**Background**
We run internal transport for assembly plants and build our own vehicles. Parts now go to the lines on hand-pushed trolleys. We need a low driverless tug that follows magnetic tape, drives under a trolley, couples to it, tows it to a station and leaves it there. The trolley is part of the job. We expect to build 40 sets a year, each one tug and one trolley.

**Goals**
- Carry 265 kg on the trolley, 300 kg with the trolley itself, at 1 m/s, with a towing pull of 300 N.
- Couple and uncouple without a person.
- Turn round, coupled and loaded, inside a 1.3 m circle.
- Run four hours between charges in normal traffic.
- Stop from full speed, loaded, within 1.8 m, also down a 2% slope.
- Without power, one person must be able to free the trolley and roll the tug away.
- Our technicians must reach wheels and electrics on site with hand tools.

**Constraints**
- Guidance: the 30 mm magnetic tape and 125 kHz floor tags already laid.
- Floor: sealed concrete with dips up to 5 mm and slopes up to 2%.
- Charging bay: the tug alone, uncoupled, must fit 1,100 mm long, 600 mm wide and 300 mm high.
- Trolley: it takes a flat load base of 800 x 600 mm and has a footprint within 1,000 x 750 mm. Its loading edge is no higher than 420 mm, and people can also push it by hand.
- Mass: tug and empty trolley together at most 150 kg, the limit of our service lift.
- People walk in the same aisles; the tug must suit ISO 3691-4.
- Indoors, with dust and occasional drips from above.

# The design

**What the load and the circle ask**

I start with the train: 300 kg behind a tug of roughly 106 kg, so 406 kg. Rolling drag at 1% is 40 N, a 2% slope adds 80 N and a ramp of 0.3 m/s² adds 122 N. That is 242 N at the wheels, so the 300 N rating is the harder case.

The 1.3 m circle settles the drive. One steered wheel at an end would swing the tug about an axle at the other end; with 350 mm from middle to axle, the far bumper sweeps about 1.7 m across. Two driven wheels on a central axle turn it on the spot. The trolley's corner then lies 450 mm sideways and 375 mm lengthways from the turning centre, a radius of 586 mm.

Lifting the trolley would give plenty of grip, but would put about 400 kg on the tug's wheels, and its four low castors bear only 75 kg each. So the trolley stays on its own castors and is only towed.

**Grip with little ballast**

At a friction of 0.4, a 300 N pull needs 750 N on the driven wheels. The 150 kg limit rules out finding that in ballast, so most of the tug's weight must stand on two wheels and still do so in a dip. Each drive unit slides on two 16 mm hardened posts in ball bushes, with 10 mm of travel each way. Two springs of 3 mm wire press it down. Each is squeezed from 117.5 to 71 mm and gives 150 N; with the unit's own weight that makes 402 N a wheel, 804 N in all. A 5 mm dip takes off 32 N and leaves a grip of 309 N; springs of 113.5 mm would leave 288 N. Four swivel castors share the remaining 231 N. A 7 kg steel bar at the nose balances the battery at the tail. A 10 mm steel plate of 7.6 kg, welded under the floor and 20 mm clear of the ground, helps to keep the castors down: with only a 5 kg bar, the tail castors would hold 63 N m against the 84 N m of a full pull.

The wheels are 150 mm, at a track of 440 mm. The motors, with gearbox, brake and encoder, are 215 mm long. Two in line with the wheels need 430 mm, and there are 400 mm between the wheels. I therefore lay one ahead of the axle and one behind it, each with a chain to its wheel. The two units are then the same, turned half round. A 10:1 gearbox and 13:26 sprockets give 20:1. The motor's 0.64 N m at 90% efficiency becomes 11.5 N m a wheel, or 307 N for both. At 1 m/s the motor turns 2,550 rpm of its 3,000.

Turning on the spot, the motors give 307 N x 0.22 m = 68 N m. I estimate 33 N m to swing the loaded trolley's castors, which is why those have hard, crowned wheels. The wheel shaft is 20 mm C45. Its wheel hangs 72 mm outside the nearer bearing, which makes 29 N m and 37 MPa from the standing load.

**A pin that may miss**

A 25 mm hardened pin rises 40 mm into a catch under the deck. A spring lifts it and a crank pushes it down. A rigid actuator would jam if the pin came up under the catch's plate; the spring just waits. It pushes with 50 N up and 102 N down. On a 20 mm crank that is 2 N m at most, against the worm gearmotor's 4 N m, and half a turn at 20 rpm takes 1.5 s. The worm holds the pin down without a brake.

The pull acts 45 mm above the middle of the upper bush, and the bushes stand 62 mm apart, so the upper one sees about 520 N. The pin sits 50 mm off the axle. On the axle line, its gearmotor would run into the far drive motor.

The pin enters a V mouth, pushes two sprung latches aside and bears on the end of the slot. The latches hold the trolley when the tug brakes. With the pin down, the tug drives on out. Flared rails under the trolley lead it in: rollers on the tug's top edges measure 524 mm across, between rails 530 mm apart.

**People, power and leads**

A safety scanner looks out of the leading end, with a field of 1.8 x 1.1 m. That field is wider than the 728 mm between the trolley's legs, so coupling uses a narrow field at 0.08 m/s, with a sensing edge behind it. The other end has an edge but no scanner, and a safety relay holds it to 0.03 m/s. The relay also cuts the drives and closes the spring brakes.

A 25.6 V, 40 Ah lithium iron phosphate pack feeds everything through a 40 A fuse. Power leads cross the drive bay in a conduit along the left wall, most signals in one along the right. The far motor's leads hang in clips, and both motors' leads have slack to give. Board sockets are keyed, so that a lead only fits where it does no harm.

**Forty sets a year**

That number pays for no press tools. Frame, shell, deck and brackets are laser cut and folded sheet: a 5 mm S235 floor, 3 mm walls, 1.5 mm DC01 skins with rolled R100 corners. Flanges, reliefs and self-clinching nuts follow from that. The trolley is 40 x 40 x 2 tube, sawn and welded. The drive carriers are milled from aluminium, because the bearing and bush bores must be square to each other. Shafts, pin and guide are turned. Only the polyurethane tread has a mould. Castors, chains, motors, bearings, controls and safety parts are bought.

**Building and reaching it**

The frame is welded and painted, then the castors are bolted on from below and the posts are set on the floor plate. Each drive unit is built on the bench and lowered over its posts, and its wheel slides on from the side. The free springs hold the portal plates up 46.5 mm, so their screws are 60 mm long: they reach their nuts first and draw the plates down. The pin module, electrics, shell and lids follow.

For service, four screws free the lid over the electrics. A wheel comes off behind its side cover with one bolt, and the chain is tightened through slots in its guard. A screw in each drive unit lifts its wheel 8 mm off the floor, so a dead tug rolls on its castors. A cord under the deck's edge opens the latches.

**Check against the brief**

The trolley's brake, the tug's chock and stronger wheel springs, all named below, are not yet in the model that follows, and must be added before its release.

- Load of 265 kg: met. The trolley's castors see 75 kg each, or 150 kg where a dip leaves only two bearing, and are rated 200. Each cross beam takes 1,300 N over 768 mm, which is 125 N m or about 36 MPa; with all of it at mid-span it would be 72 MPa, of the 235 that S235 yields at.
- Speed of 1 m/s: met, at 2,550 of the motors' 3,000 rpm.
- Pull of 300 N: missed with both wheels in a dip, otherwise to be tested. The motors give 307 N, and grip at 0.4 is 321 N on a level floor and 309 N with one wheel in a 5 mm dip. With both wheels in one it is 296 N, a miss: the wheel springs must press harder, and the castors' hold be worked out again. The tug's own castors take about 2 N of that grip. All its wheels together drag 10 N on the motors, so a full pull asks 310 N of them: 1% over their rating, and far below the 900 N of their peak; how long they can hold it must be measured. A steady 300 N at 280 mm height makes 84 N m, where the tail castors hold 97. In a full stop the trolley pushes with 175 N at that height, and the tug's own mass with 72 N at about 120 mm: 58 N m, where the nose castors hold 65.
- Circle of 1.3 m: 1.17 m, met in size. The castors' resistance is to be tested.
- Coupling without a person: to be tested, also against the trolley's closed brake. It works in one direction only; whether the routes allow that is still to be asked of the buyer. If the tug backs in, controls first, and is more than 15 mm off line, its shell meets the flares before the rollers do. If it must back in, the nose needs leading rollers like the tail's.
- Four hours: to be tested. At 150 W average and 80% of the pack I expect about five and a half.
- Stop in 1.8 m: to be tested. The brakes of 0.4 N m hold 237 N, within the grip in a dip. With 0.2 s to react and 1% drag, the train needs 0.9 m on the level and 1.2 m down 2%. Without that drag the slope takes 1.5 m; with brakes of 0.32 N m it would take 2.0 m, and free-running castors would break the target.
- Moving it without power: met on the level, where the loaded trolley drags 29 N and the lifted tug 10 N; missed on a slope. The lifting screws lie under the deck, so the trolley is freed and pushed off first. On a 2% slope 59 N then pulls the loaded trolley against 29 N of drag, so it needs a spring-closed brake that the seated pin or a handle lever holds open. What it grips, and how pin and lever reach it, are to be worked out. The lifted tug has no brake either, and 21 N pulls it against its 10 N: it needs a chock, which has still to be added.
- Service with hand tools: met. Four screws open the electrics; four screws and one bolt free a wheel.
- Tape and tags: a tape sensor at each end, 20 mm above the floor, and a 125 kHz reader; reading at speed is to be tested.
- Tug size: 978 x 524 x 271 mm with the pin down, met.
- Trolley: 900 x 650 mm, or 958 x 690 mm with its castors swung out, edge at 370 mm, handle at 868 mm, met. The 800 x 600 base fits inside the rim and lies flat: the catch hangs from two flush-head clinch studs, pressed into the deck, where bolt heads would stand 5.3 mm above it.
- Mass: my budget was 116 kg. The tug has grown from 80 to 106 kg, so I expect about 142 kg before the trolley's brake, which must keep within the 8 kg left. The 150 kg limit stays open until that brake is designed and the whole set weighed.
- ISO 3691-4: to be assessed. The tightest point is the leading edge, whose chamber is 32 mm deep: down 2% without drag, a loaded stop from 0.1 m/s would take 33 mm, so the relay's limit in coupling is 0.08 m/s, which takes about 24 mm. Coupling places must be level until the trolley has its brake.
- Drips and dust: foam seals and a drip ledge are in place, to be tested.

design.py (build123d, millimetres) builds the pieces and their assembly, and ends with product, the parts list, where each made piece names the folder of its shop programs. Its other words: bodies: what moves as one, the first standing still; joins: how the copies of a body hold; joints: a tree, each at 0 in the pose drawn; stops: copies that meet at the end of a range; couples: gears, screws, belts and cables; followers: pushed along until they touch; rolls: how it runs on the floor; springs: their two ends; cables: drawn only; order: each copy with the way it comes from, and how far; show: about six seconds of the product at work; along: threaded on before the wire is fixed; carries: the load of its use; yearly: how many are made in a year; spec: the ratings, loads, sizes and flows of such a product; drives: what moves each axis; tools: tool points with their payload. Part 1 of 4:

FILE: design.py
"""Magnetic-tape tunnel towing AGV, coupled under its trolley. The origin lies on the floor under the tow pin; the controls face -y."""

import math
import re

from build123d import *


# ---- Shell
WIDTH, NOSE_Y, CORNER_R, SKIN = 500, -400, 100, 1.5
LENGTH = 900
TAIL_Y, AXLE_Y = NOSE_Y + LENGTH, NOSE_Y + LENGTH / 2
SKIRT_Z, BROW_Z, TOP_Z = 33, 189, 258  # lower edge, top of the upright face, top cover
SEAM, SEAM_GAP = 250, 1  # seams of the side covers, from the axle
SLOPE, PANEL_T, PANEL_L = 30, 2, 138
COVER_T, COVER_INSET, SINK_D = 3, 3, 9  # countersinks for ISO 10642 M4
TAIL_Z = TOP_Z - COVER_T - 0.5  # the top cover caps the tail
LID_Y, LAP_SIZE, LAP_OUT = -103, (430, 20), 7  # the seam behind the service lid, and the strip that laps it from below
LEDGE_SIZE, SEAL_SIZE, SEAL_GAP = (492, 14), (490, 6, 3), 2  # the ledge under the lid's front edge; its foam is squeezed by a third
SHELL_GAP, GASKET_T, GASKET_SIZE = 1, 1.5, (76, 200)  # between skins and walls; the foam in it is squeezed by a third
GRILLE_D, GRILLE_PITCH, GRILLE_Z = 4, (12.5, 13), 105
GRILLE = ("ooo...ooo", "ooo...ooo", "ooo...ooo", "ooo...oo.", "ooooooo.o", "oooooo.oo", "ooooo.ooo")
SONAR_X, SONAR_Z, SENSOR_D, SENSOR_HOLE = (59, 122), 167, 18, 18.5  # M18 sensor barrels
CORNER_ANGLE, CORNER_Z = 18, 94  # side-looking sensors in the nose's corners
SPEAKER_PITCH, SPEAKER_DEPTH, SONAR_L, CORNER_L = 63, 34, 22, 16
NICHE_SIZE, NICHE_Z, NICHE_DEPTH, SCAN_WINDOW = (260, 96), 155, 57, 250
SCANNER_SIZE, SCAN_PLANE, SCANNER_IN, SCANNER_OUT, SCANNER_SCREWS, SCANNER_LEAD_D = (80, 80, 86), 60, 28, 15, 56, 20
TAIL_STOP_ANGLE, TAIL_STOP_Z, RELEASE_AT, RELEASE_STROKE = 45, 205, (110, 228), 3  # stop buttons in the tail's corners, and the brake release
BUMPER_L, BUMPER_H, BUMPER_Z, BUMPER_OUT, RAIL_DEPTH, RAIL_WALL, CAP_T = 396, 30, 43, 28, 12, 2, 2
BUMPER_SCREWS, BUMPER_LEAD_X, BUMPER_LEAD_D = (-120, 0, 120), 60, 8
TAIL_EDGE_OUT = 50

# ---- Controls, as (x, way up the slope)
PLATE_SIZE, PLATE_U, PLATE_OPENING, PLATE_SCREWS = (312, 116), 68, (296, 92), (274, 104)
SCREEN_AT, SCREEN_BEZEL, SCREEN_CUT, SCREEN_DEPTH, SCREEN_SCREWS = (22, 67), (136, 96), (120, 84), 30, 70
SCREEN_FACE, SCREEN_STEP, DISPLAY_SIZE, DISPLAY_AT = (128, 88), (112, 74), (98, 58), (-2, -1)
STOP_AT, GAUGE_AT, GAUGE_CUT = (-120, 48), (-121, 100), (37, 24)
BUTTONS_AT, LAMPS_AT = [(-68, 78), (114, 78)], [(-68, 39), (114, 39)]
BUTTON_HOLE, LAMP_HOLE, KEY_HOLE = 22.3, 8.2, 19.2  # IEC 60947-5-1 for the 22 mm hole
BUTTON_DEPTH, LAMP_DEPTH, LOCK_DEPTH, GAUGE_DEPTH, SOCKET_DEPTH, POLE_PITCH = 38, 18, 34, 38, 24, 18
BREAKER_AT, BREAKER_WINDOW, BREAKER_SIZE, BREAKER_SUNK, BREAKER_SCREWS, BREAKER_FLAGS_Y = (-200, 101), (56, 46), (54, 80, 66), 12, 30, -11
DIN_H = 7.5  # EN 60715, 35 x 7.5
BREAKER_SEAT = BREAKER_SIZE[2] + DIN_H
BREAKER_SEAL, BREAKER_MOUTH, BREAKER_SEAL_T = (68, 56), (48, 38), 14  # the well round the toggle; its foam is squeezed to 10
SHELF_SIZE, SHELF_LEG, SHELF_SCREWS = (80, 40), 52, [(10, -22), (10, -42)]  # the breaker's bracket; screws as (up the slope, out of it)
SOCKET_AT, SOCKET_CUT, SOCKET_MOUTH, SOCKET_SCREWS, KEY_AT = (197, 90), (24, 20), (18, 14), 36, (184, 46)

# ---- Frame
FLOOR_Z, FLOOR_T, FLOOR_GAP = 30, 5, 2
DECK_Z = FLOOR_Z + FLOOR_T  # what stands on the floor plate
WALL_T, WALL_L, FLANGE_W = 3, 640, 30
WALL_X = WIDTH / 2 - SKIN - SHELL_GAP
WALL_OPENING, SHAFT_NOTCH = (296, 175), (30, 6)
CLINCH_HOLE = {3: 4.2, 4: 5.4, 6: 8.7}  # for self-clinching nuts, by thread
SHELL_SCREWS_Y, SHELL_SCREWS_Z = (230, 285), (70, 225)  # from the axle: side cover, nose or tail
LID_SCREWS_Y, COVER_SCREWS_Y, FLANGE_X = (-300, -165), (-60, 60, 165, 300), 228  # from the axle
BAY, PORTAL_Z = 160, 224  # bulkheads either side of the axle, and their tops
GROMMET_HOLE, GROMMET_BORE, GROMMET_Z, CONDUIT_X, GROMMETS_X = 40, 32, 188, 195, (-70, 0, 70)
CONDUIT_L, CONDUIT_WALL = 350, 2
CASTOR_X, CASTOR_Y, CASTOR_WELL = 160, 350, 144
# The counterweight offsets the battery: the tug's 106 kg lie 9 ahead of the axle, with 93 N on the nose's castors and 138 N on the tail's.
WEIGHT_SIZE, WEIGHT_Y, WEIGHT_BOLTS, WEIGHT_TAP = (160, 110, 50), -285, 100, 20
BALLAST_SIZE, BALLAST_Y = (220, 440, 10), 105  # under the floor plate, and no lower than the sensors
BRACKET_T, BRACKET_SIZE, BRACKET_TAPS = 4, (76, 160), 58
TUG_CASTOR = dict(d=75, w=25, h=100, plate=(77, 67, 2.5), holes=(61.5, 51.5), trail=30, hub=32, axle=8, race=50, crown=0, shoulder=4)
THIN_T, HAT_SPAN, HAT_H, HAT_W, HAT_FOOT, HAT_SCREWS = 2, 200, 15, 26, 20, 120  # the sensors' faces hang 10 below the floor plate
FLOOR_SENSORS_Y, SENSOR_PLUG = (NOSE_Y + 27, TAIL_Y - 27, -175), (30, 0, 8)  # tape, tape, tags
TAPE_NOTCH, TAG_WINDOW = 58, 100  # open notches, 16 clear of the tape sensors; a window 30 clear of the tag reader

# ---- Drive units, with distances from the centre plane
WHEEL_D, WHEEL_W, TRACK, TREAD_T = 150, 40, 440, 6
AXLE_Z, TRAVEL = WHEEL_D / 2, 10
NOTCH_X, NOTCH_W = 176, 160
CARRIER_X, CARRIER_SIZE, CARRIER_UNDER, CARRIER_MID = 155, (152, 100, 50), 28, -8  # outer face; long, high, thick; below the axle; middle
POST_X, POST_Y, POST_D, POST_TAP, POST_SPIGOT, POST_FLOAT = 130, 48, 16, 20, (12, 4), 1.5  # one post of a pair floats in slots until the carrier is on
POST_FLATS, POST_FLATS_L, POST_FLATS_Z = 13, 12, 175
BUSH_OD, BUSH_L, BUSH_GAP, BUSH_CLEAR, BUFFER_POCKET = 28, 37, 20, 18, (24, 3)  # LM16UU in H7; in a full pull the most loaded bears about 420 N of its 774
BUSH_DEPTH = 2 * BUSH_L + BUSH_GAP
KEEPER_SIZE, KEEPER_T, KEEPER_SCREWS, KEEPER_TAP = (130, 34), 3, 40, 10
JACK_Y, JACK_L, JACK_TAP, JACK_HOLE, PLUG_HOLE = -74, 40, 25, 9, 10  # 16 turns of this screw lift the wheel 8 off the floor
BUFFER_D, BUFFER_T, GUIDE_D, GUIDE_T = 21.5, 5, 20, 3
# 150 N a spring, graded to 3%: 402 N on each wheel with its drive's weight, and 370 N in a 5 mm dip.
# At a friction of 0.4 the wheels pull 321 N and steer with 71 N m: 61 while towing, 55 in that dip. The loaded castors ask 33 to swing, and 47 at 0.6.
WHEEL_SPRING = dict(wire=3, outer=30, active_coils=13, free_length=117.5)
BEARING_BORE, BEARING_SPAN, BEARING_CLEAR = 20, 46, 41
FIXED_BEARING = dict(d=47, w=14, inner=28.6, outer=40)  # 6204-2RS in H7, held between a step and the motor plate
FLOATING_BEARING = dict(d=42, w=12, inner=27, outer=36)  # 6004-2RS, free to slide in H7
M6_DRILL, M6_TAP = 16, 13  # depths of blind M6 holes
PLATE_T, PLATE_HOLES = 6, [(x, y) for x in (-26, 26) for y in (-19, 32)]
SPACER_L, COLLAR_D, SPROCKET_L, SPROCKET_T = 10, 26, 25, 5.3
HUB_L, HUB_BOSS, HUB_RIM, WASHER_D, WASHER_T, LOCK_T = 28, 45, 6, 32, 4, 2.5
SHAFT_FIT, SHAFT_SEAT, SHAFT_TAP = 19.98, 20.01, 20  # g6 and k6
KEY_B, KEY_L, KEY_DEPTH, KEY_TOP = 6, 45, 3.5, 12.8  # DIN 6885 A
PITCH, ROLLER_D, LINKS, TEETH, PINION_TEETH, GEAR_RATIO = 9.525, 6.35, 44, 26, 13, 10  # ISO 606 06B-1
MOTOR_RISE, MOTOR_SQUARE, PILOT_D, GEARBOX_PCD, GEAR_SHAFT = 40, 60, 50, 70, 14  # at this rise the gearbox's screws stand 4.8 clear of the chain
SLACK, SLACK_IN = 4, 0.5  # the motor's slots, and how much of them lies toward the axle; they take up 1.7% of wear
GEARBOX_L, GEAR_SHAFT_IN, MOTOR_L, BRAKE_L, ENCODER_L = 80, 50, 75, 35, 25
OUTLETS, OUTLET_H = {"phases": 15 - MOTOR_L, "brake": -MOTOR_L - BRAKE_L / 2, "encoder": -MOTOR_L - BRAKE_L - ENCODER_L / 2}, 7  # from the motor's flange
GUARD_L, GUARD_MID, GUARD_ROOF, GUARD_FLOOR, GUARD_OUT, GUARD_LIP, GUARD_SCREWS = 218, 37, 74, 47, 36.5, 18, 120
GUARD_STEP, GUARD_SILL = 75, 28.5  # from the axle; the sill leaves 11.5 over the floor plate, for the drop but not for a finger
PORTAL_SIZE, PORTAL_SCREWS = (50, 380), (28, 354)
PORTAL_SCREW_L, SPIGOT_LEAD = 60, 1  # the free springs hold the portal up to 46.5 high; these screws then still pass right through their nuts
CARRIER_TOP = AXLE_Z - CARRIER_UNDER + CARRIER_SIZE[1]
SPRING_Z = CARRIER_TOP + KEEPER_T
WHEEL_SPRING_L = PORTAL_Z - GUIDE_T - SPRING_Z
HUB_X = CARRIER_X + SPACER_L + SPROCKET_L
SHAFT_X = CARRIER_X - BEARING_SPAN
COLLAR = (FLOATING_BEARING["w"], BEARING_SPAN - FIXED_BEARING["w"])  # from the shaft's inner end
SHAFT_L = HUB_X + HUB_L - 1 - SHAFT_X
KEY_X = HUB_X + 1.5
CHAIN_X = HUB_X - SPROCKET_T / 2
WHEEL_R, PINION_R = (PITCH / 2 / math.sin(math.pi / n) for n in (TEETH, PINION_TEETH))
CENTRES = 110.0
for _ in range(8):  # the distance at which the chain closes
    LEAN = math.asin((WHEEL_R - PINION_R) / CENTRES)
    CENTRES = (LINKS - TEETH * (0.5 + LEAN / math.pi) - PINION_TEETH * (0.5 - LEAN / math.pi)) * PITCH / 2 / math.cos(LEAN)
CHAIN_TILT = math.degrees(math.asin(MOTOR_RISE / CENTRES))
MOTOR_Y = CENTRES * math.cos(math.radians(CHAIN_TILT))
SLOTS_AT = (MOTOR_Y + SLACK / 2 - SLACK_IN, MOTOR_RISE)

# ---- Tow pin
PIN_D, PIN_STROKE, WIPER_T, WIPER_D, WIPER_SPIGOT, WIPER_PCD, WIPER_SIZE = 25, 40, 4, 70, (42, 6), 58, (33, 5)
WIPER_FLOAT = 0.75  # each way, to centre the flange on the pin
PIN_TOP = TOP_Z + WIPER_T + PIN_STROKE  # 16 above the latches, and 10 under the trolley's beams
PIN_SPIGOT, PIN_SOCKET, PIN_TAP = (20, 11.5), 12, 18
PIN_PLATE_Z, PIN_PLATE_SIZE, PIN_PLATE_Y, PIN_PLATE_SCREWS = PORTAL_Z + PLATE_T, (300, 176), 28, (-48, 50)
PIN_GUIDE = dict(d=40, l=72, flange=66, t=8, pcd=54)
# Two bushes 62 apart: a pull of 300 N puts 520 N on the upper, and a knock of 4.5 kN puts 7.8 kN; it bears 8.8.
PIN_BUSH = dict(d=32, press=0.05, l=25, flange=39, t=3.5)  # r6 in H7
BLOCK_SIZE, BLOCK_Y, BLOCK_Z, BLOCK_POCKET = (70, 58, 25), 9, 132, (33, 4)
CAGE_HALF, CAGE_FRONT, CAGE_BACK, CAGE_Z = 37, -16, 51, 80  # inside of the bracket
TAB_Y, TAB_L, TAB_H, TAB_PLAY = 25, 20, 5, 0.15  # the bracket's tabs, in the pin plate
GUIDE_Y, GUIDE_Z, SHOULDER_D, SHOULDER_L = 8, 8, 8, 10
OVERRUN = 2  # of the slot, beyond each end of the stroke
PIN_SPRING = dict(wire=2.5, outer=32, active_coils=12, free_length=137)  # 50 N with the pin up; 102 N and 550 MPa with it down
SEAT_D, SEAT_T, SEAT_BOSS = 36, 3, (26, 11)
PIN_SPRING_L = BLOCK_Z + BLOCK_POCKET[1] - DECK_Z - SEAT_T
CLIP_D, CLIP_T, CLIP_ARM, CLIPS_Y = 12, 1.2, 14, (-35, 50)  # under the pin plate, in line with the outer grommets
CRANK_R, CRANK_W, CRANK_T, CRANK_Y, FOLLOWER_D, WORM_SHAFT = PIN_STROKE / 2, 22, 8, 40, 16, 10
CRANK_Z = BLOCK_Z + BLOCK_SIZE[2] + FOLLOWER_D / 2 - CRANK_R
WORM_BOX, WORM_END, WORM_CAN, WORM_BOSS, WORM_FLAT, WORM_TAP = (68, 46, 38), 24, (36, 57), 16, 4, 10
WORM_PLUG = (-95, 0, -43)
WORM_HOLES = [(x, y) for x in (-38, 18) for y in (-17, 17)]
LIMIT_Y, LIMIT_L, LIMIT_GAP, LIMIT_LEAD = 31, 22, 1, 2  # each switches this far before the end of the stroke
LIMITS_Z = (BLOCK_Z + BLOCK_SIZE[2] - LIMIT_LEAD, BLOCK_Z - PIN_STROKE + LIMIT_LEAD)
EYE_AT, EYE_L, EYE_HOLE, EYE_LIP = (70, 100), 50, 25, 2  # off centre, so that a trolley the wrong way round is never seen, and never towed
ROLLER_OD, ROLLER_T, ROLLER_CLEAR = 68, 12, 13
ROLLERS_Y = (-215, -115, 115, 215, 365)  # from the axle: three pairs run in the rails' straight, and the last leads the tail into their flare
PIVOT_D, PIVOT_L, PIVOT_HEAD, PIVOT_T = 14, 6.6, 22, 3

# ---- Electrics
BATTERY_SIZE, BATTERY_Y, PAN_LIP, POLES_Y, POLE_L = (170, 195, 190), 341, 24, (35, 70), 10
POLE_H, FUSE_SIZE, FUSE_RISE = 150, (50, 24, 20), 13
STRAP_W, STRAP_T, PAD_SIZE, PAD_GAP = 30, 3, (120, 25, 6), 4  # the pad is squeezed by a third
STRAP_Y, STRAP_Z = AXLE_Y + CASTOR_Y - BRACKET_TAPS, DECK_Z + THIN_T + BATTERY_SIZE[2] + PAD_GAP
TRAY_Z = TUG_CASTOR["h"] + BRACKET_T
TRAY_HALF, TRAY_FRONT, TONGUE, TRAY_LIP, TRAY_SCREW_X, TRAY_SCREW_Z = 240, -258, (110, -300), 24, 60, 92
DIN_AT, DIN_L, DIN_SCREWS = (-123, -185), 210, 120
DIN_UNITS = {"block": (-81, 27, 60, 44, 2), "contactor": (-44, 45, 78, 72, 3), "converter": (-5, 30, 84, 62, 4),
             "relay": (56, 90, 90, 84, 10)}  # place, width, length, height, leads a side
DIN_SHOULDER = 17
DRIVER_AT, DRIVER_SIZE, DRIVER_SCREWS = (27, -230), (84, 120, 34), (60, 130)
DRIVER_PLUG_X, DRIVER_PLUG_H, DRIVER_PLUGS = 21, 6, {"supply": -45, "logic": -17, "safety": 10, "encoder": 28, "phases": 46}
BOARD_AT, BOARD_SIZE, BOARD_T, STANDOFF_L = (155, -183), (160, 100), 1.6, 12
BOARD_HOLES = [(x, y) for x in (-75, 0, 75) for y in (-30, 30)]
PLUG_PITCH, PLUG_Y = 14, 43  # two rows of keyed sockets
PLUG_H = {"XH": 7, "PH": 6, "VH": 11, "Micro-Fit": 8.5}  # where the lead ends over the board: JST XH, PH and VH; Molex Micro-Fit 3.0
PLUG_OUT = {"supply": 1.2}  # this deeper socket stands out of its row, so that a driver has room at the corner screw
PLUG_ROWS = (("left corner", "left lamp", "sonar 1", "sonar 2", "speaker", "screen", "sonar 3", "right lamp", "start", "sonar 4", "right corner"),
             ("supply", "safety", "CAN", "tag reader", "front tape", "pin motor", "pin down", "pin up", "trolley", "scanner", "rear tape"))
PLUGS = {name: ((k - 5) * PLUG_PITCH, side * (PLUG_Y + PLUG_OUT.get(name, 0))) for side, row in zip((-1, 1), PLUG_ROWS) for k, name in enumerate(row)}
# Sockets of one series and pin count share a pin-out, so a lead fits only where it does no harm.
PLUG_SERIES = {**dict.fromkeys(PLUGS, "XH"), "speaker": "PH", "CAN": "PH", "scanner": "PH", "supply": "VH", "pin motor": "Micro-Fit"}
BOARD_SCREWS = [(BOARD_AT[0] + x, BOARD_AT[1] + y) for x, y in BOARD_HOLES]
BOARD_Z = TRAY_Z + STANDOFF_L

# ---- Trolley
TROLLEY_SIZE, TROLLEY_Z, TROLLEY_T, RIM_H = (900, 650), 352, 3, 18
TUBE, TUBE_WALL, LEG_X, LEG_Y, FOOT_T = 40, 2, 384, 250, 5
JOIST_X = 130
# A hard, crowned wheel stands on a spot 5.5 across under its 740 N, and so swings easily from rest.
TROLLEY_CASTOR = dict(d=100, w=38, h=128, plate=(100, 85, 3), holes=(80, 60), trail=45, hub=41, axle=10, race=64, crown=40, shoulder=8)
BEAM_Z = TROLLEY_Z - TUBE
LEG_L = BEAM_Z - TROLLEY_CASTOR["h"] - FOOT_T
GUSSET_SIZE, GUSSET_TOES = (144, 124), (26, 6)
GUIDE_TUBE, GUIDE_GAP, GUIDE_TOP, GUIDE_KNEE, GUIDE_FLARE, GUIDE_END, GUIDE_BEND = 30, 530, 275, 195, 20, 118, 90
HANDLE_D, HANDLE_WALL, HANDLE_X, HANDLE_Y, HANDLE_Z, ELBOW_R = 25, 2.5, -431, 260, 855, 38
HANDLE_POST_L, HANDLE_BAR_L = HANDLE_Z - ELBOW_R - TROLLEY_Z - TROLLEY_T, 2 * (HANDLE_Y - ELBOW_R)
MITRE = 45  # the cross beams run on under the handle
CROSS_BEAM_L, SIDE_BEAM_L, HANGER_L = 2 * LEG_X + TUBE, 2 * LEG_Y - TUBE, BEAM_Z - GUIDE_TOP
CATCH_HOLES, CATCH_STUD = (140, 70), (8, 20)  # the stud's flush head is drawn as wide as its hole in the deck
CATCH_Z, CATCH_HALF, CATCH_Y, CATCH_LIP, CATCH_PLAY, CATCH_MOUTH = 276, 95, (-100, 50), 40, 1, (65, -45)
LATCH_AT, LATCH_W, LATCH_BOSS, LATCH_ARM, LATCH_SWING, STOP_R, STOP_D = (42, -62), 12, 26, 34, 18, 24, 5
LATCH_SPRING = dict(wire=0.7, outer=8, active_coils=24, free_length=32)
LATCH_SPRING_L = 42
CORD_X, CORD_Z, CORD_HOLE = LATCH_AT[0] + LATCH_ARM, 336, 8  # the latches' release cord, through the cross beam

LOW = (Align.CENTER, Align.CENTER, Align.MIN)
HIGH = (Align.CENTER, Align.CENTER, Align.MAX)
TAN = math.tan(math.radians(SLOPE))
COS = math.cos(math.radians(SLOPE))
EAVE_Z = BROW_Z - PANEL_T / COS  # where the sloped panel lies on the upright face
COVER_FRONT = NOSE_Y + PANEL_L * COS + 2
LEDGE_Z = TOP_Z - COVER_T - SEAL_GAP
LEDGE_Y = NOSE_Y + (LEDGE_Z - EAVE_Z) / TAN  # where it meets the panel's underside
PANEL = Pos(0, NOSE_Y, BROW_Z) * Rot(SLOPE, 0, 0)
BREAKER = PANEL * Pos(*BREAKER_AT, -BREAKER_SUNK)
BREAKER_RAIL = BREAKER * Pos(0, 0, -BREAKER_SEAT)
JACKS = [(side * POST_X, AXLE_Y + side * JACK_Y) for side in (1, -1)]


def grid(size, at=(0, 0)):
    """The four corners of a hole pattern."""
    return [(at[0] + i * size[0] / 2, at[1] + j * size[1] / 2) for i in (-1, 1) for j in (-1, 1)]


def ring(d, count=4, start=45):
    """Points on a bolt circle."""
    return [(d / 2 * math.cos(a := math.radians(start + k * 360 / count)), d / 2 * math.sin(a)) for k in range(count)]


def folded(points, t, r=None):
    """Section of a bent sheet: the points run along one face, the metal lies to their left, r is the inside radius."""
    r, near = r or t, [Vector(p) for p in points]
    ways = [(b - a).normalized() for a, b in zip(near, near[1:])]
    lefts = [Vector(-w.Y, w.X) for w in ways]
    far = [near[0] + lefts[0] * t, *(p + (a + b) * (t / (1 + a.dot(b))) for p, a, b in zip(near[1:], lefts, lefts[1:])), near[-1] + lefts[-1] * t]
    with BuildSketch(mode=Mode.PRIVATE) as section:
        Polygon(*[(p.X, p.Y) for p in near + far[::-1]], align=None)
        for p, q, a, b in zip(near[1:], far[1:], ways, ways[1:]):
            inner, outer = (q, p) if a.cross(b).Z > 0 else (p, q)
            fillet(section.vertices().sort_by_distance(inner)[0], r)
            fillet(section.vertices().sort_by_distance(outer)[0], r + t)
    return section.sketch


def turned(*points):
    """Half section, as (radius, height), to revolve about z."""
    with BuildSketch(Plane.XZ, mode=Mode.PRIVATE) as half:
        Polygon(*points, align=None)
    return half.sketch


def holes(plane, points, d, depth):
    """Round tools from a plane down into the piece."""
    return [Solid.make_cylinder(d / 2, depth, Plane(plane.from_local_coords(p), z_dir=-plane.z_dir)) for p in points]


def drilled(plane, points, d, depth, thread=None):
    """Blind tapped holes: the thread at its major diameter, and under it the tap drill's hole of diameter d with its point."""
    major, long = thread
    with BuildPart(mode=Mode.PRIVATE) as hole:
        revolve(turned((0, 0), (0, -depth - d / 2 / math.tan(math.radians(70))), (d / 2, -depth), (d / 2, -long), (major / 2, -long), (major / 2, 0)), Axis.Z)
    return [Location(plane) * Pos(*p) * hole.part for p in points]


# ======================================================================== frame

def post_seats(x):
    """A reamed hole that locates one post of a pair, and a slot that lets the other find its place in the carrier."""
    with BuildSketch(mode=Mode.PRIVATE) as seats:
        with Locations((x, POST_Y)):
            Circle(POST_SPIGOT[0] / 2)
        with Locations((x, -POST_Y)):
            SlotCenterToCenter(POST_FLOAT, POST_SPIGOT[0] + 0.2, rotation=90)
    return seats.sketch


def make_floor_plate():
    with BuildPart() as plate:
        with BuildSketch():
            RectangleRounded(2 * WALL_X, LENGTH - 2 * (SKIN + FLOOR_GAP), CORNER_R - SKIN - SHELL_GAP)
            with GridLocations(2 * CASTOR_X, 2 * CASTOR_Y, 2, 2):
                Circle(CASTOR_WELL / 2, mode=Mode.SUBTRACT)
            with GridLocations(WIDTH, 0, 2, 1):  # the wheel slides on to its shaft through here
                RectangleRounded(WIDTH - 2 * NOTCH_X, NOTCH_W, 8, mode=Mode.SUBTRACT)
            with GridLocations(0, LENGTH, 1, 2):
                RectangleRounded(HAT_SPAN, 2 * TAPE_NOTCH, 10, mode=Mode.SUBTRACT)
            with Locations((0, FLOOR_SENSORS_Y[2] - AXLE_Y)):
                RectangleRounded(HAT_SPAN, TAG_WINDOW, 20, mode=Mode.SUBTRACT)
            with Locations(*[(0, y - AXLE_Y) for y in FLOOR_SENSORS_Y]):
                with GridLocations(HAT_SPAN + HAT_FOOT + 6, 0, 2, 1):
                    Circle(2, mode=Mode.SUBTRACT)  # M4
            for side in (-1, 1):
                add(post_seats(side * POST_X), mode=Mode.SUBTRACT)
            with Locations((0, -AXLE_Y)):
                Circle(3, mode=Mode.SUBTRACT)  # M6, for the pin spring's seat
            with Locations((0, WEIGHT_Y - AXLE_Y)):
                with GridLocations(WEIGHT_BOLTS, 0, 2, 1):
                    Circle(4.5, mode=Mode.SUBTRACT)
        extrude(amount=FLOOR_T)
    return plate.part


def make_counterweight():
    """A length of flat bar that stands on z = 0, bolted from below."""
    with BuildPart() as weight:
        Box(*WEIGHT_SIZE, align=LOW)
        add(drilled(-Plane.XY, grid((WEIGHT_BOLTS, 0))[::2], 6.8, WEIGHT_TAP + 4, (8, WEIGHT_TAP)), mode=Mode.SUBTRACT)
    return weight.part


def make_ballast_plate():
    """Welded under the floor plate; its top lies on z = 0."""
    with BuildPart() as plate:
        Box(*BALLAST_SIZE, align=HIGH)
        add(holes(Plane.XY, [(0, -BALLAST_Y)], 10, BALLAST_SIZE[2]), mode=Mode.SUBTRACT)  # under the spring seat's screw
    return plate.part


def make_side_wall():
    """Stands on z = 0 with its outer face on x = 0; the top flange points to -x."""
    high = TOP_Z - COVER_T - DECK_Z
    shelf = [(BREAKER_RAIL * Pos(0, u, n)).position for u, n in SHELF_SCREWS]
    with BuildPart() as wall:
        with BuildSketch(Plane.XZ):
            add(folded([(0, 0), (0, high), (-FLANGE_W, high)], WALL_T))
        extrude(amount=WALL_L / 2, both=True)
        with BuildSketch(Plane.YZ):
            RectangleRounded(WALL_OPENING[0], 2 * WALL_OPENING[1], 20)  # passes the wheel and the guard
            with Locations((-200, 100), (200, 100)):
                RectangleRounded(36, 130, 12)
            with Locations(*[(s * y, z - DECK_Z) for s in (-1, 1) for y in SHELL_SCREWS_Y for z in SHELL_SCREWS_Z]):
                Circle(CLINCH_HOLE[4] / 2)
            with Locations(*[(AXLE_Y - p.Y, p.Z - DECK_Z) for p in shelf]):
                Circle(2)  # M4, for the breaker's bracket
        extrude(amount=-WALL_T, mode=Mode.SUBTRACT)
        with BuildSketch(Plane.XY.offset(high)):
            with Locations(*[(FLANGE_X - WALL_X, y) for y in LID_SCREWS_Y + COVER_SCREWS_Y]):
                Circle(CLINCH_HOLE[4] / 2)
            with Locations(*[(FLANGE_X - WALL_X, y) for y in ROLLERS_Y[:-1]]):
                Circle(ROLLER_CLEAR / 2)  # round the rollers' nuts
            with Locations((-FLANGE_W, 0)):
                RectangleRounded(2 * SHAFT_NOTCH[1], SHAFT_NOTCH[0], 3)  # the wheel's shaft goes down through here
        extrude(amount=-WALL_T, mode=Mode.SUBTRACT)
    return wall.part


def make_bulkhead():
    """Stands on z = 0 with its inner face on y = 0; the top flange points to +y."""
    high = PORTAL_Z - DECK_Z
    with BuildPart() as wall:
        with BuildSketch(Plane.YZ):
            add(folded([(FLANGE_W, high), (0, high), (0, 0)], WALL_T))
        extrude(amount=WALL_X - WALL_T, both=True)
        with BuildSketch(Plane.XZ):
            with Locations(*[(x, GROMMET_Z - DECK_Z) for x in (-CONDUIT_X, *GROMMETS_X, CONDUIT_X)]):
                Circle(GROMMET_HOLE / 2)
            with Locations((0, 62)):
                with GridLocations(310, 0, 2, 1):
                    RectangleRounded(130, 80, 15)
            with Locations(*[(s * TRAY_SCREW_X, TRAY_SCREW_Z - DECK_Z) for s in (-1, 1)]):
                Circle(CLINCH_HOLE[4] / 2)
        extrude(amount=-WALL_T, mode=Mode.SUBTRACT)
        seats = [(s * POST_X + d * PORTAL_SCREWS[0] / 2, PORTAL_SCREWS[1] / 2 - BAY) for s in (-1, 1) for d in (-1, 1)]
        add(holes(Plane.XY.offset(high), seats, CLINCH_HOLE[6], WALL_T), mode=Mode.SUBTRACT)
    return wall.part


def make_conduit():
    """Carries the leads over a wheel, from one bulkhead to the other."""
    with BuildPart() as tube:
        Cylinder(GROMMET_BORE / 2, CONDUIT_L, align=LOW)
        Hole(GROMMET_BORE / 2 - CONDUIT_WALL)
    return tube.part


def make_castor_bracket():
    """The castor seats on z = 0, under the bridge."""
    half, leg = BRACKET_SIZE[1] / 2 - BRACKET_T, DECK_Z - TUG_CASTOR["h"]
    with BuildPart() as bridge:
        with BuildSketch(Plane.YZ):
            add(folded([(-half, leg), (-half, 0), (half, 0), (half, leg)], BRACKET_T))
        extrude(amount=BRACKET_SIZE[0] / 2, both=True)
        top = Plane.XY.offset(BRACKET_T)
        add(holes(top, grid(TUG_CASTOR["holes"][::-1]), 9, BRACKET_T), mode=Mode.SUBTRACT)
        add(holes(top, [(0, -BRACKET_TAPS), (0, BRACKET_TAPS)], 4, BRACKET_T), mode=Mode.SUBTRACT)  # M4
    return bridge.part


def pan(size, t, lip):
    """An open pan of outer size with four turned-up lips that close the corners above a relief; its underside lies on z = 0."""
    short = 2 * t + t / 2
    with BuildPart(mode=Mode.PRIVATE) as tray:
        for plane, span, long, lap in ((Plane.XZ, size[0], size[1], t + 0.5), (Plane.YZ, size[1], size[0], 0)):
            with BuildSketch(plane):
                add(folded([(-span / 2, lip), (-span / 2, 0), (span / 2, 0), (span / 2, lip)], t))
            extrude(amount=long / 2 - short, both=True)
            with BuildSketch(plane):
                with Locations(*[(s * (span - t) / 2, short) for s in (-1, 1)]):
                    Rectangle(t, lip - short, align=(Align.CENTER, Align.MIN))
            extrude(amount=long / 2 - lap, both=True)
    return tray.part


def make_battery_pan():
    with BuildPart() as tray:
        add(pan([side + 2 * THIN_T + 3 for side in BATTERY_SIZE[:2]], THIN_T, PAN_LIP))
        add(holes(Plane.XY.offset(THIN_T), grid((110, 130)), 10, THIN_T), mode=Mode.SUBTRACT)  # plug welds
    return tray.part


def make_battery_strap():
    half, high = BATTERY_SIZE[0] / 2 + 3, STRAP_Z - TRAY_Z
    toe = CASTOR_X + 12
    with BuildPart() as strap:
        with BuildSketch(Plane.XZ):
            add(folded([(-toe, 0), (-half, 0), (-half, high), (half, high), (half, 0), (toe, 0)], STRAP_T))
        extrude(amount=STRAP_W / 2, both=True)
        add(holes(Plane.XY.offset(STRAP_T), [(-CASTOR_X, 0), (CASTOR_X, 0)], 5, STRAP_T), mode=Mode.SUBTRACT)
    return strap.part


def make_sensor_bracket():
    half, toe = HAT_SPAN / 2, HAT_SPAN / 2 + HAT_FOOT
    with BuildPart() as hat:
        with BuildSketch(Plane.XZ):
            add(folded([(-toe, 0), (-half, 0), (-half, HAT_H), (half, HAT_H), (half, 0), (toe, 0)], THIN_T))
        extrude(amount=HAT_W / 2, both=True)
        with BuildSketch():
            with GridLocations(HAT_SPAN + HAT_FOOT + 6, 0, 2, 1):
                SlotOverall(12, 4.5, rotation=90)
            with GridLocations(HAT_SCREWS, 0, 2, 1):
                Circle(2.25)
            with Locations(SENSOR_PLUG[:2]):
                Circle(7)  # the sensor's plug
        extrude(amount=HAT_H + THIN_T, mode=Mode.SUBTRACT)
    return hat.part


def make_electrics_tray():
    """Its underside lies on z = 0 and its lip against the bulkhead, on y = 0."""
    back = AXLE_Y - BAY - WALL_T
    with BuildPart() as tray:
        with BuildSketch(Plane.YZ):
            add(folded([(0, THIN_T - TRAY_LIP), (0, THIN_T), (TRAY_FRONT - back, THIN_T)], THIN_T))
        extrude(amount=TRAY_HALF, both=True)
        with BuildSketch():
            with Locations((0, TRAY_FRONT - back)):
                RectangleRounded(2 * TONGUE[0], 2 * (TRAY_FRONT - TONGUE[1]), 10)
        extrude(amount=THIN_T)
        top = Plane((0, -back, THIN_T))
        add(holes(top, [(s * CASTOR_X, AXLE_Y - CASTOR_Y + BRACKET_TAPS) for s in (-1, 1)], 5, THIN_T), mode=Mode.SUBTRACT)
        add(holes(top, grid(DRIVER_SCREWS, DRIVER_AT) + grid((DIN_SCREWS, 0), DIN_AT)[::2], CLINCH_HOLE[4], THIN_T), mode=Mode.SUBTRACT)
        add(holes(top, BOARD_SCREWS, CLINCH_HOLE[3], THIN_T), mode=Mode.SUBTRACT)
        add(holes(Plane.XZ.offset(THIN_T), [(s * TRAY_SCREW_X, TRAY_SCREW_Z - TRAY_Z) for s in (-1, 1)], 5, THIN_T), mode=Mode.SUBTRACT)
    return tray.part


def make_control_board():
    with BuildPart() as board:
        with BuildSketch():
            RectangleRounded(*BOARD_SIZE, 2)
            with Locations(*BOARD_HOLES):
                Circle(1.6, mode=Mode.SUBTRACT)
        extrude(amount=BOARD_T)
    return board.part


# ======================================================================== shell

def wrap(top):
    """An end of the shell: its outer face lies on y = 0, its sides run to +y, and z is the height above the floor."""
    long = LENGTH / 2 - SEAM - SEAM_GAP / 2
    screws = [(LENGTH / 2 - SHELL_SCREWS_Y[1], z) for z in SHELL_SCREWS_Z]
    with BuildPart(mode=Mode.PRIVATE) as end:
        with BuildSketch(Plane.XY.offset(SKIRT_Z)):
            add(folded([(-WIDTH / 2, long), (-WIDTH / 2, 0), (WIDTH / 2, 0), (WIDTH / 2, long)], SKIN, CORNER_R - SKIN))
        extrude(amount=top - SKIRT_Z)
        with BuildSketch(Plane.YZ):
            with Locations(*screws):
                SlotOverall(7, 5)
        extrude(amount=WIDTH / 2, both=True, mode=Mode.SUBTRACT)
        add(holes(Plane.XZ, [(x, BUMPER_Z) for x in BUMPER_SCREWS], 4.5, SKIN), mode=Mode.SUBTRACT)
        add(holes(Plane.XZ, [(BUMPER_LEAD_X, BUMPER_Z)], BUMPER_LEAD_D, SKIN), mode=Mode.SUBTRACT)  # the safety edge's lead
    return end.part


def corner_plane(side, angle, z):
    """A seat on the outside of a rolled corner, so many degrees round from the side."""
    way = Vector(side * math.cos(math.radians(angle)), -math.sin(math.radians(angle)))
    return Plane(Vector(side * (WIDTH / 2 - CORNER_R), CORNER_R, z) + way * CORNER_R, x_dir=(0, 0, 1), z_dir=way)


def make_nose():
    flat = WIDTH / 2 - CORNER_R
    with BuildPart() as rake:  # what the slope takes off one half, square to the sheet all round
        for angle in range(0, 91, 10):
            way = Vector(math.sin(math.radians(angle)), -math.cos(math.radians(angle)))
            foot = Vector(flat, CORNER_R, EAVE_Z + TAN * CORNER_R * (1 + way.Y)) + way * CORNER_R
            with BuildSketch(Plane(foot, x_dir=way, z_dir=way.cross(Vector(0, 0, 1)))):
                Rectangle(10, 100, align=(Align.CENTER, Align.MIN))
        loft()
    with BuildPart() as nose:
        add(wrap(TOP_Z))
        add(rake.part, mode=Mode.SUBTRACT)
        add(rake.part.mirror(Plane.YZ), mode=Mode.SUBTRACT)
        with Locations((0, 0, EAVE_Z)):
            Box(2 * flat, 10, 100, align=LOW, mode=Mode.SUBTRACT)
        with BuildSketch(Plane.YZ):
            Polygon((CORNER_R, EAVE_Z + TAN * CORNER_R), (2 * CORNER_R, EAVE_Z + 2 * TAN * CORNER_R), (CORNER_R, EAVE_Z + 2 * CORNER_R), align=None)
        extrude(amount=WIDTH, both=True, mode=Mode.SUBTRACT)
        grille = [((i - 4) * GRILLE_PITCH[0], GRILLE_Z + (3 - j) * GRILLE_PITCH[1]) for j, row in enumerate(GRILLE)
                  for i, mark in enumerate(row) if mark == "o"]
        add(holes(Plane.XZ, grille, GRILLE_D, SKIN), mode=Mode.SUBTRACT)
        add(holes(Plane.XZ, [(s * x, SONAR_Z) for s in (-1, 1) for x in SONAR_X], SENSOR_HOLE, SKIN), mode=Mode.SUBTRACT)
        for side in (-1, 1):
            add(holes(corner_plane(side, CORNER_ANGLE, CORNER_Z).offset(1), [(0, 0)], SENSOR_HOLE, 5), mode=Mode.SUBTRACT)
    return nose.part


def make_tail():
    with BuildPart() as tail:
        add(wrap(TAIL_Z))
        with BuildSketch(Plane.XZ):
            with Locations((0, NICHE_Z)):
                RectangleRounded(SCAN_WINDOW, NICHE_SIZE[1] - 2 * SKIN, 8)
            with Locations(RELEASE_AT):
                Circle(BUTTON_HOLE / 2)
        extrude(amount=-SKIN, mode=Mode.SUBTRACT)
        for side in (-1, 1):
            add(holes(corner_plane(side, TAIL_STOP_ANGLE, TAIL_STOP_Z).offset(1), [(0, 0)], BUTTON_HOLE, 5), mode=Mode.SUBTRACT)
    return tail.part


def make_scanner_niche():
    """Closes the tail's window from behind. Its back lies on z = 0, and the scanner stands on the lip at -y."""
    sill = Plane((0, -NICHE_SIZE[1] / 2, NICHE_DEPTH - SCANNER_IN), x_dir=(1, 0, 0), z_dir=(0, -1, 0))
    with BuildPart() as niche:
        add(pan(NICHE_SIZE, SKIN, NICHE_DEPTH))
        add(holes(sill, grid((SCANNER_SCREWS, 0))[::2], 4.5, SKIN) + holes(sill, [(0, 0)], SCANNER_LEAD_D, SKIN), mode=Mode.SUBTRACT)  # screws, leads
    return niche.part


def make_side_cover():
    with BuildPart() as cover:
        with BuildSketch():
            with Locations((0, (SKIRT_Z + TOP_Z) / 2)):
                RectangleRounded(2 * SEAM - SEAM_GAP, TOP_Z - SKIRT_Z, 1)
            with Locations(*[(s * SHELL_SCREWS_Y[0], z) for s in (-1, 1) for z in SHELL_SCREWS_Z]):
                Circle(2.5, mode=Mode.SUBTRACT)
        extrude(amount=SKIN)
    return cover.part


def make_shell_gasket():
    """Backs a seam of the side covers; x runs from the middle between the screws, and y is the height above the floor."""
    with BuildPart() as gasket:
        with BuildSketch():
            with Locations((0, sum(SHELL_SCREWS_Z) / 2)):
                RectangleRounded(*GASKET_SIZE, 3)
            with Locations(*[(0, z) for z in SHELL_SCREWS_Z]):
                with GridLocations(SHELL_SCREWS_Y[1] - SHELL_SCREWS_Y[0], 0, 2, 1):
                    Circle(3, mode=Mode.SUBTRACT)
        extrude(amount=GASKET_T)
    return gasket.part


def make_sloped_panel():
    """Its top lies on z = 0, and y runs up the slope from the brow."""
    start = -PANEL_T * TAN
    with BuildPart() as panel:
        with BuildSketch():
            with Locations((0, start)):
                Rectangle(WIDTH - 2 * CORNER_R, PANEL_L - start, align=(Align.CENTER, Align.MIN))
            with Locations((0, start + CORNER_R / COS)):
                Rectangle(WIDTH, PANEL_L - start - CORNER_R / COS, align=(Align.CENTER, Align.MIN))
                with GridLocations(WIDTH - 2 * CORNER_R, 0, 2, 1):
                    Ellipse(CORNER_R, CORNER_R / COS)
            with Locations((0, PANEL_L)):
                Rectangle(2 * WIDTH, WIDTH, align=(Align.CENTER, Align.MIN), mode=Mode.SUBTRACT)
            with Locations((0, PLATE_U)):
                RectangleRounded(*PLATE_OPENING, 3, mode=Mode.SUBTRACT)
            with Locations(BREAKER_AT):
                RectangleRounded(*BREAKER_WINDOW, 1, mode=Mode.SUBTRACT)
            with Locations(SOCKET_AT):
                RectangleRounded(*SOCKET_CUT, 2, mode=Mode.SUBTRACT)
            with Locations(KEY_AT):
                Circle(KEY_HOLE / 2, mode=Mode.SUBTRACT)
            with Locations(*grid(PLATE_SCREWS, (0, PLATE_U)), *grid((SOCKET_SCREWS, 0), SOCKET_AT)[::2]):
                Circle(CLINCH_HOLE[3] / 2, mode=Mode.SUBTRACT)
        extrude(amount=-PANEL_T)
    return panel.part


def make_control_plate():
    with BuildPart() as plate:
        with BuildSketch():
            with Locations((0, PLATE_U)):
                RectangleRounded(*PLATE_SIZE, 5)
                with GridLocations(*PLATE_SCREWS, 2, 2):
                    Circle(1.7, mode=Mode.SUBTRACT)
            with Locations(SCREEN_AT):
                RectangleRounded(*SCREEN_CUT, 1, mode=Mode.SUBTRACT)
            with Locations(GAUGE_AT):
                Rectangle(*GAUGE_CUT, mode=Mode.SUBTRACT)
            with Locations(STOP_AT, *BUTTONS_AT):
                Circle(BUTTON_HOLE / 2, mode=Mode.SUBTRACT)
            with Locations(*LAMPS_AT):
                Circle(LAMP_HOLE / 2, mode=Mode.SUBTRACT)
        extrude(amount=SKIN)
    return plate.part


def make_screen_clamp():
    """A U whose floor's inside lies on z = 0."""
    half, deep = SCREEN_CUT[0] / 2 + 2, SCREEN_DEPTH - SKIN
    with BuildPart() as clamp:
        with BuildSketch(Plane.XZ):
            add(folded([(half, deep), (half, 0), (-half, 0), (-half, deep)], SKIN))
        extrude(amount=15, both=True)
        add(holes(Plane.XY, grid((SCREEN_SCREWS, 0))[::2], 4.5, SKIN), mode=Mode.SUBTRACT)
    return clamp.part


def make_breaker_bracket():
    """A shelf on the left wall, so that the breaker is wired with the nose off; the rail lies on z = 0."""
    wall = WALL_T - WALL_X - BREAKER_AT[0]
    with BuildPart() as bracket:
        with BuildSketch(Plane.XZ):
            add(folded([(wall + SHELF_SIZE[0], 0), (wall, 0), (wall, -SHELF_LEG)], WALL_T))
        extrude(amount=SHELF_SIZE[1] / 2, both=True)
        add(holes(Plane.XY, grid((BREAKER_SCREWS, 0))[::2], 4, WALL_T), mode=Mode.SUBTRACT)  # M4
        add(holes(Plane.YZ.offset(wall + WALL_T), SHELF_SCREWS, 4.5, WALL_T), mode=Mode.SUBTRACT)
    return bracket.part


def make_breaker_seal():
    """Stuck under the panel, on z = 0, it closes the well down to the breaker's face."""
    with BuildPart() as seal:
        with BuildSketch():
            RectangleRounded(*BREAKER_SEAL, 3)
            RectangleRounded(*BREAKER_MOUTH, 1, mode=Mode.SUBTRACT)
        extrude(amount=-BREAKER_SEAL_T)
    return seal.part


def strip(size, t):
    """A flat strip whose top lies on z = 0 and whose front edge on y = 0."""
    with BuildPart(mode=Mode.PRIVATE) as flat:
        with BuildSketch():
            RectangleRounded(*size, 2, align=(Align.CENTER, Align.MIN))
        extrude(amount=-t)
    return flat.part


def make_drip_ledge():
    """Leads what falls into the lid's front seam out to the skins."""
    return strip(LEDGE_SIZE, THIN_T)


def make_lap_strip():
    return strip(LAP_SIZE, THIN_T)


def flange_points(places):
    """Points over both walls' flanges, from their distances to the axle."""
    return [(side * FLANGE_X, AXLE_Y + y) for side in (1, -1) for y in places]


def make_service_lid():
    """Lies over the electrics, and comes off with its two rollers on it."""
    with BuildPart() as lid:
        with BuildSketch():
            with Locations((0, COVER_FRONT)):
                RectangleRounded(WIDTH - 2 * COVER_INSET, LID_Y - SEAM_GAP / 2 - COVER_FRONT, 2, align=(Align.CENTER, Align.MIN))
            with Locations(*flange_points(ROLLERS_Y[:1])):
                Circle(CLINCH_HOLE[6] / 2, mode=Mode.SUBTRACT)
        extrude(amount=-COVER_T)
        with Locations(*flange_points(LID_SCREWS_Y)):
            CounterSinkHole(2.5, SINK_D / 2, counter_sink_angle=90)
    return lid.part


def make_top_cover():
    """Lies between the side covers, and widens to cap the tail."""
    half, front, step = WIDTH / 2 - COVER_INSET, LID_Y + SEAM_GAP / 2, AXLE_Y + SEAM + SEAM_GAP
    right = [(half, front), (half, step), (WIDTH / 2, step + COVER_INSET), (WIDTH / 2, TAIL_Y)]
    with BuildPart() as cover:
        with BuildSketch() as outline:
            Polygon(*right, *[(-x, y) for x, y in right[::-1]], align=None)
            fillet(outline.vertices().group_by(Axis.Y)[-1], CORNER_R)
            fillet(outline.vertices().group_by(Axis.Y)[0], 2)
            Circle(WIPER_SPIGOT[0] / 2 + WIPER_FLOAT, mode=Mode.SUBTRACT)
            with Locations(*ring(WIPER_PCD)):
                Circle(CLINCH_HOLE[4] / 2, mode=Mode.SUBTRACT)
            with Locations(EYE_AT):
                Circle(EYE_HOLE / 2, mode=Mode.SUBTRACT)
            with Locations(*JACKS):
                Circle(PLUG_HOLE / 2, mode=Mode.SUBTRACT)
            with Locations(*flange_points(ROLLERS_Y[1:])):
                Circle(CLINCH_HOLE[6] / 2, mode=Mode.SUBTRACT)
        extrude(amount=-COVER_T)
        with Locations(*flange_points(COVER_SCREWS_Y)):
            CounterSinkHole(2.5, SINK_D / 2, counter_sink_angle=90)
    return cover.part


def make_guide_roller():
    bore, pocket, r = PIVOT_D / 2 + 0.1, PIVOT_HEAD / 2 + 1, ROLLER_OD / 2
    hub = PIVOT_L - 0.3
    with BuildPart() as roller:
        revolve(turned((bore, 0), (pocket, 0), (pocket + 0.5, 0.5), (r - 2, 0.5), (r, 2.5), (r, ROLLER_T - 2),
                       (r - 2, ROLLER_T), (pocket, ROLLER_T), (pocket, hub), (bore, hub)), Axis.Z)
    return roller.part

def make_pivot_bush():
    r, head, top = PIVOT_D / 2, PIVOT_HEAD / 2, PIVOT_L + PIVOT_T
    with BuildPart() as bush:
        revolve(turned((3.3, 0), (r - 0.4, 0), (r, 0.4), (r, PIVOT_L), (head, PIVOT_L), (head, top), (3.3, top)), Axis.Z)
    return bush.part


def rail_section():
    """The bumper rail's C, with x outward from the shell and y up."""
    h, w, d = BUMPER_H / 2, RAIL_WALL, RAIL_DEPTH
    upper = [(0, h), (d, h), (d, h - 7), (d - w, h - 7), (d - w, h - w), (w, h - w)]
    return upper[::-1] + [(x, -y) for x, y in upper]


def make_bumper_rail():
    with BuildPart() as rail:
        with BuildSketch(Plane.YZ):
            Polygon(*rail_section(), align=None)
        extrude(amount=BUMPER_L / 2, both=True)
        add(holes(Plane.XZ, [(x, 0) for x in BUMPER_SCREWS], 4.5, RAIL_WALL), mode=Mode.SUBTRACT)
        add(holes(Plane.XZ, [(-BUMPER_LEAD_X, 0)], BUMPER_LEAD_D, RAIL_WALL), mode=Mode.SUBTRACT)
    return rail.part


# ======================================================================== drive unit
# The pieces about the axle lie with z along it, pointing outboard, x toward the motor and y up; those about the posts stand with z up.

def make_carrier():
    """The outer face lies on z = 0. The bushes go in from the top, down to a lip."""
    long, high, thick = CARRIER_SIZE
    line = POST_X - CARRIER_X
    under = Plane((0, -CARRIER_UNDER, line), x_dir=(1, 0, 0), z_dir=(0, -1, 0))
    top = Plane((0, high - CARRIER_UNDER, line), x_dir=(1, 0, 0), z_dir=(0, 1, 0))
    posts, jack = grid((2 * POST_Y, 0))[::2], [(JACK_Y, 0)]
    r, small, step = FIXED_BEARING["d"] / 2, FLOATING_BEARING["d"] / 2, FIXED_BEARING["w"]
    with BuildPart() as carrier:
        with Locations((CARRIER_MID, high / 2 - CARRIER_UNDER)):
            Box(long, high, thick, align=HIGH)
        revolve(turned((0, 0), (0, -thick), (small, -thick), (small, -step - 0.5), (small + 0.5, -step), (r, -step), (r, -0.5), (r + 0.5, 0)),
                Axis.Z, mode=Mode.SUBTRACT)
        add(holes(top, posts, BUSH_OD, BUSH_DEPTH), mode=Mode.SUBTRACT)
        mouths = carrier.edges().filter_by(GeomType.CIRCLE).filter_by(lambda e: abs(e.radius - BUSH_OD / 2) < 0.01).group_by(Axis.Y)[-1]
        chamfer(mouths, 0.5)
        add(holes(top, posts, BUSH_CLEAR, high), mode=Mode.SUBTRACT)
        add(holes(under, posts, *BUFFER_POCKET), mode=Mode.SUBTRACT)
        add(holes(top, jack, JACK_HOLE, high - JACK_TAP), mode=Mode.SUBTRACT)
        add(holes(under, jack, 8, JACK_TAP), mode=Mode.SUBTRACT)  # M8
        add(drilled(top, grid((KEEPER_SCREWS, 0))[::2], 4.2, KEEPER_TAP + 3, (5, KEEPER_TAP)), mode=Mode.SUBTRACT)
        add(drilled(Plane.XY, PLATE_HOLES, 5, M6_DRILL, (6, M6_TAP)), mode=Mode.SUBTRACT)
    return carrier.part


def make_bush_spacer():
    with BuildPart() as spacer:
        Cylinder(BUSH_OD / 2 - 0.2, BUSH_GAP - 0.1, align=LOW)
        Hole(BUSH_OD / 2 - 4)
    return spacer.part


def make_keeper_plate():
    """Shuts the bushes in, and seats the springs."""
    with BuildPart() as keeper:
        with BuildSketch():
            SlotOverall(*KEEPER_SIZE)
            with GridLocations(2 * POST_Y, 0, 2, 1):
                Circle(POST_D / 2 + 0.6, mode=Mode.SUBTRACT)
            with GridLocations(KEEPER_SCREWS, 0, 2, 1):
                Circle(2.75, mode=Mode.SUBTRACT)
        extrude(amount=KEEPER_T)
    return keeper.part


def make_motor_plate():
    left, right, top = GUARD_MID - GUARD_L / 2, MOTOR_Y + 40, GUARD_ROOF + 20
    with BuildPart() as plate:
        with BuildSketch() as outline:
            Polygon((left, -GUARD_SILL), (right, -GUARD_SILL), (right, top), (left, top), align=None)
            fillet(outline.vertices(), 6)
            Circle(BEARING_CLEAR / 2, mode=Mode.SUBTRACT)
            with Locations(*PLATE_HOLES):
                Circle(3.3, mode=Mode.SUBTRACT)
            with Locations(SLOTS_AT):  # slots, to take up the chain
                SlotCenterToCenter(SLACK, PILOT_D + 0.2, mode=Mode.SUBTRACT)
                with Locations(*ring(GEARBOX_PCD)):
                    SlotCenterToCenter(SLACK, 5.3, mode=Mode.SUBTRACT)
            with Locations(*grid((GUARD_SCREWS, 0), (GUARD_MID, GUARD_ROOF + 12))[::2]):
                Circle(2, mode=Mode.SUBTRACT)  # M4
        extrude(amount=PLATE_T)
    return plate.part


def make_chain_guard():
    """Its flange lies on z = 0 and its roof's underside on y = 0; its lip closes the floor's window under the chain."""
    side, low, sill = GUARD_OUT - SKIN, -GUARD_ROOF - GUARD_FLOOR, -GUARD_ROOF - GUARD_SILL
    half, step, short = GUARD_L / 2 - SKIN, GUARD_STEP - GUARD_MID - SKIN, 1.5 * SKIN
    with BuildPart() as guard:
        with BuildSketch(Plane.YZ):
            add(folded([(low, side - GUARD_LIP), (low, side), (0, side), (0, 0), (20, 0)], SKIN))
        extrude(amount=half - short, both=True)
        with BuildSketch():
            with Locations((-GUARD_MID, -GUARD_ROOF)):
                Circle(HUB_BOSS / 2 + 3)
                with Locations(SLOTS_AT):  # a key reaches the gearbox's screws, and slides it, with guard and wheel on
                    with Locations(*ring(GEARBOX_PCD)):
                        SlotCenterToCenter(SLACK, 6)
            with Locations((step - short, sill)):  # clears the floor plate
                RectangleRounded(GUARD_L, GUARD_L, 1, align=(Align.MIN, Align.MAX))
        extrude(amount=GUARD_OUT, mode=Mode.SUBTRACT)
        with BuildSketch(Plane.XZ.offset(short)):  # the two ends, folded in
            for s in (-1, 1):
                add(folded([(s * (half - 2 * short), side), (s * half, side), (s * half, 0.5)][::s], SKIN))
        extrude(amount=-sill - short)
        for s, end, top in ((-1, -half, sill), (1, step, sill - short)):  # and those of the trough in the window
            with BuildSketch(Plane.XZ.offset(-top)):
                add(folded([(end - 2 * s * short, side), (end, side), (end, side - GUARD_LIP)][::s], SKIN))
            extrude(amount=top - low - short)
        add(holes(Plane.XY.offset(SKIN), grid((GUARD_SCREWS, 0), (0, 12))[::2], 4.5, SKIN), mode=Mode.SUBTRACT)
    return guard.part


def shaft_outline():
    seat, fit, collar = SHAFT_SEAT / 2, SHAFT_FIT / 2, COLLAR_D / 2
    return [(seat - 0.8, 0), (seat, 0.8), (seat, COLLAR[0]), (collar, COLLAR[0]), (collar, COLLAR[1]), (seat, COLLAR[1]),
            (seat, BEARING_SPAN), (fit, BEARING_SPAN + 1), (fit, SHAFT_L - 0.8), (fit - 0.8, SHAFT_L)]


def make_wheel_shaft():
    with BuildPart() as shaft:
        revolve(turned((0, 0), *shaft_outline(), (0, SHAFT_L)), Axis.Z)
        with BuildSketch(Plane.YZ.offset(BEARING_BORE / 2 - KEY_DEPTH)):
            with Locations((0, KEY_X - SHAFT_X)):
                SlotOverall(KEY_L, KEY_B, rotation=90)
        extrude(amount=KEY_B, mode=Mode.SUBTRACT)
        add(drilled(Plane.XY.offset(SHAFT_L), [(0, 0)], 6.8, SHAFT_TAP + 4, (8, SHAFT_TAP)), mode=Mode.SUBTRACT)
    return shaft.part


def make_shaft_spacer():
    with BuildPart() as spacer:
        Cylinder(COLLAR_D / 2, SPACER_L, align=LOW)
        Hole(BEARING_BORE / 2 + 0.1)
    return spacer.part


def make_wheel_washer():
    with BuildPart() as washer:
        Cylinder(WASHER_D / 2, WASHER_T, align=LOW)
        Hole(4.25)
    return washer.part


def make_wheel_hub():
    """The boss's end lies on z = 0; the dish opens outboard."""
    r, bore, inner = WHEEL_D / 2 - TREAD_T, BEARING_BORE / 2, (TRACK - WHEEL_W) / 2 - HUB_X
    with BuildPart() as hub:
        revolve(turned((bore + 0.5, 0), (HUB_BOSS / 2 - 1, 0), (HUB_BOSS / 2, 1), (HUB_BOSS / 2, inner),
                       (r, inner), (r, inner + WHEEL_W), (r - HUB_RIM, inner + WHEEL_W),
                       (r - HUB_RIM, HUB_L + 3), (r - HUB_RIM - 3, HUB_L), (bore, HUB_L), (bore, 0.5)), Axis.Z)
        Box(KEY_TOP, KEY_B, HUB_L, align=(Align.MIN, Align.CENTER, Align.MIN), mode=Mode.SUBTRACT)
    return hub.part


def make_wheel_tread():
    with BuildPart() as tread:
        Cylinder(WHEEL_D / 2, WHEEL_W)
        fillet(tread.edges().filter_by(GeomType.CIRCLE), 4)
        Hole(WHEEL_D / 2 - TREAD_T)
    return tread.part


def make_post():
    """Its shoulders lie on the floor plate, at z = 0, and under the portal."""
    long, r, spigot, out = PORTAL_Z - DECK_Z, POST_D / 2 - 0.01, POST_SPIGOT[0] / 2 - 0.015, POST_SPIGOT[1]
    foot = [(0, -out), (spigot - SPIGOT_LEAD, -out), (spigot, SPIGOT_LEAD - out), (spigot, 0), (r - 0.4, 0), (r, 0.4)]
    with BuildPart() as post:
        revolve(turned(*foot, *[(x, long - z) for x, z in foot[::-1]]), Axis.Z)
        with Locations((0, 0, POST_FLATS_Z)):  # spanner flats, above the bushes' run
            with GridLocations(0, POST_FLATS + POST_D, 1, 2):
                Box(POST_D, POST_D, POST_FLATS_L, mode=Mode.SUBTRACT)
        for end in (Plane.XY.offset(long + out), -Plane.XY.offset(-out)):
            add(drilled(end, [(0, 0)], 6.8, POST_TAP + 4, (8, POST_TAP)), mode=Mode.SUBTRACT)
    return post.part


def make_buffer_ring():
    with BuildPart() as buffer:
        Cylinder(BUFFER_D / 2, BUFFER_T, align=LOW)
        Hole(POST_D / 2 - 0.25)  # stretched over the post
    return buffer.part


def make_spring_guide():
    """Centres the spring and backs the buffer that ends the wheel's rise; the flange's top lies on z = 0."""
    long, bore, flange = WHEEL_SPRING_L + GUIDE_T - TRAVEL - BUFFER_T, POST_D / 2 + 0.15, WHEEL_SPRING["outer"] / 2
    with BuildPart() as guide:
        revolve(turned((bore, 0), (bore, -long), (GUIDE_D / 2 - 0.5, -long), (GUIDE_D / 2, 0.5 - long),
                       (GUIDE_D / 2, -GUIDE_T), (flange, -GUIDE_T), (flange, 0)), Axis.Z)
    return guide.part


def coil(spring, long):
    with BuildPart(mode=Mode.PRIVATE) as tube:
        Cylinder(spring["outer"] / 2, long, align=LOW)
        Hole(spring["outer"] / 2 - spring["wire"])
    return tube.part


def make_wheel_spring():
    return coil(WHEEL_SPRING, WHEEL_SPRING_L)


def make_portal():
    with BuildPart() as portal:
        with BuildSketch():
            RectangleRounded(*PORTAL_SIZE, 5)
            with GridLocations(*PORTAL_SCREWS, 2, 2):
                Circle(3.5, mode=Mode.SUBTRACT)
            add(post_seats(0), mode=Mode.SUBTRACT)
            with GridLocations(0, -2 * JACK_Y, 1, 2):
                Circle(JACK_HOLE / 2, mode=Mode.SUBTRACT)
            with Locations(*[(0, y - AXLE_Y) for y in PIN_PLATE_SCREWS]):
                Circle(3, mode=Mode.SUBTRACT)  # M6
        extrude(amount=PLATE_T)
    return portal.part
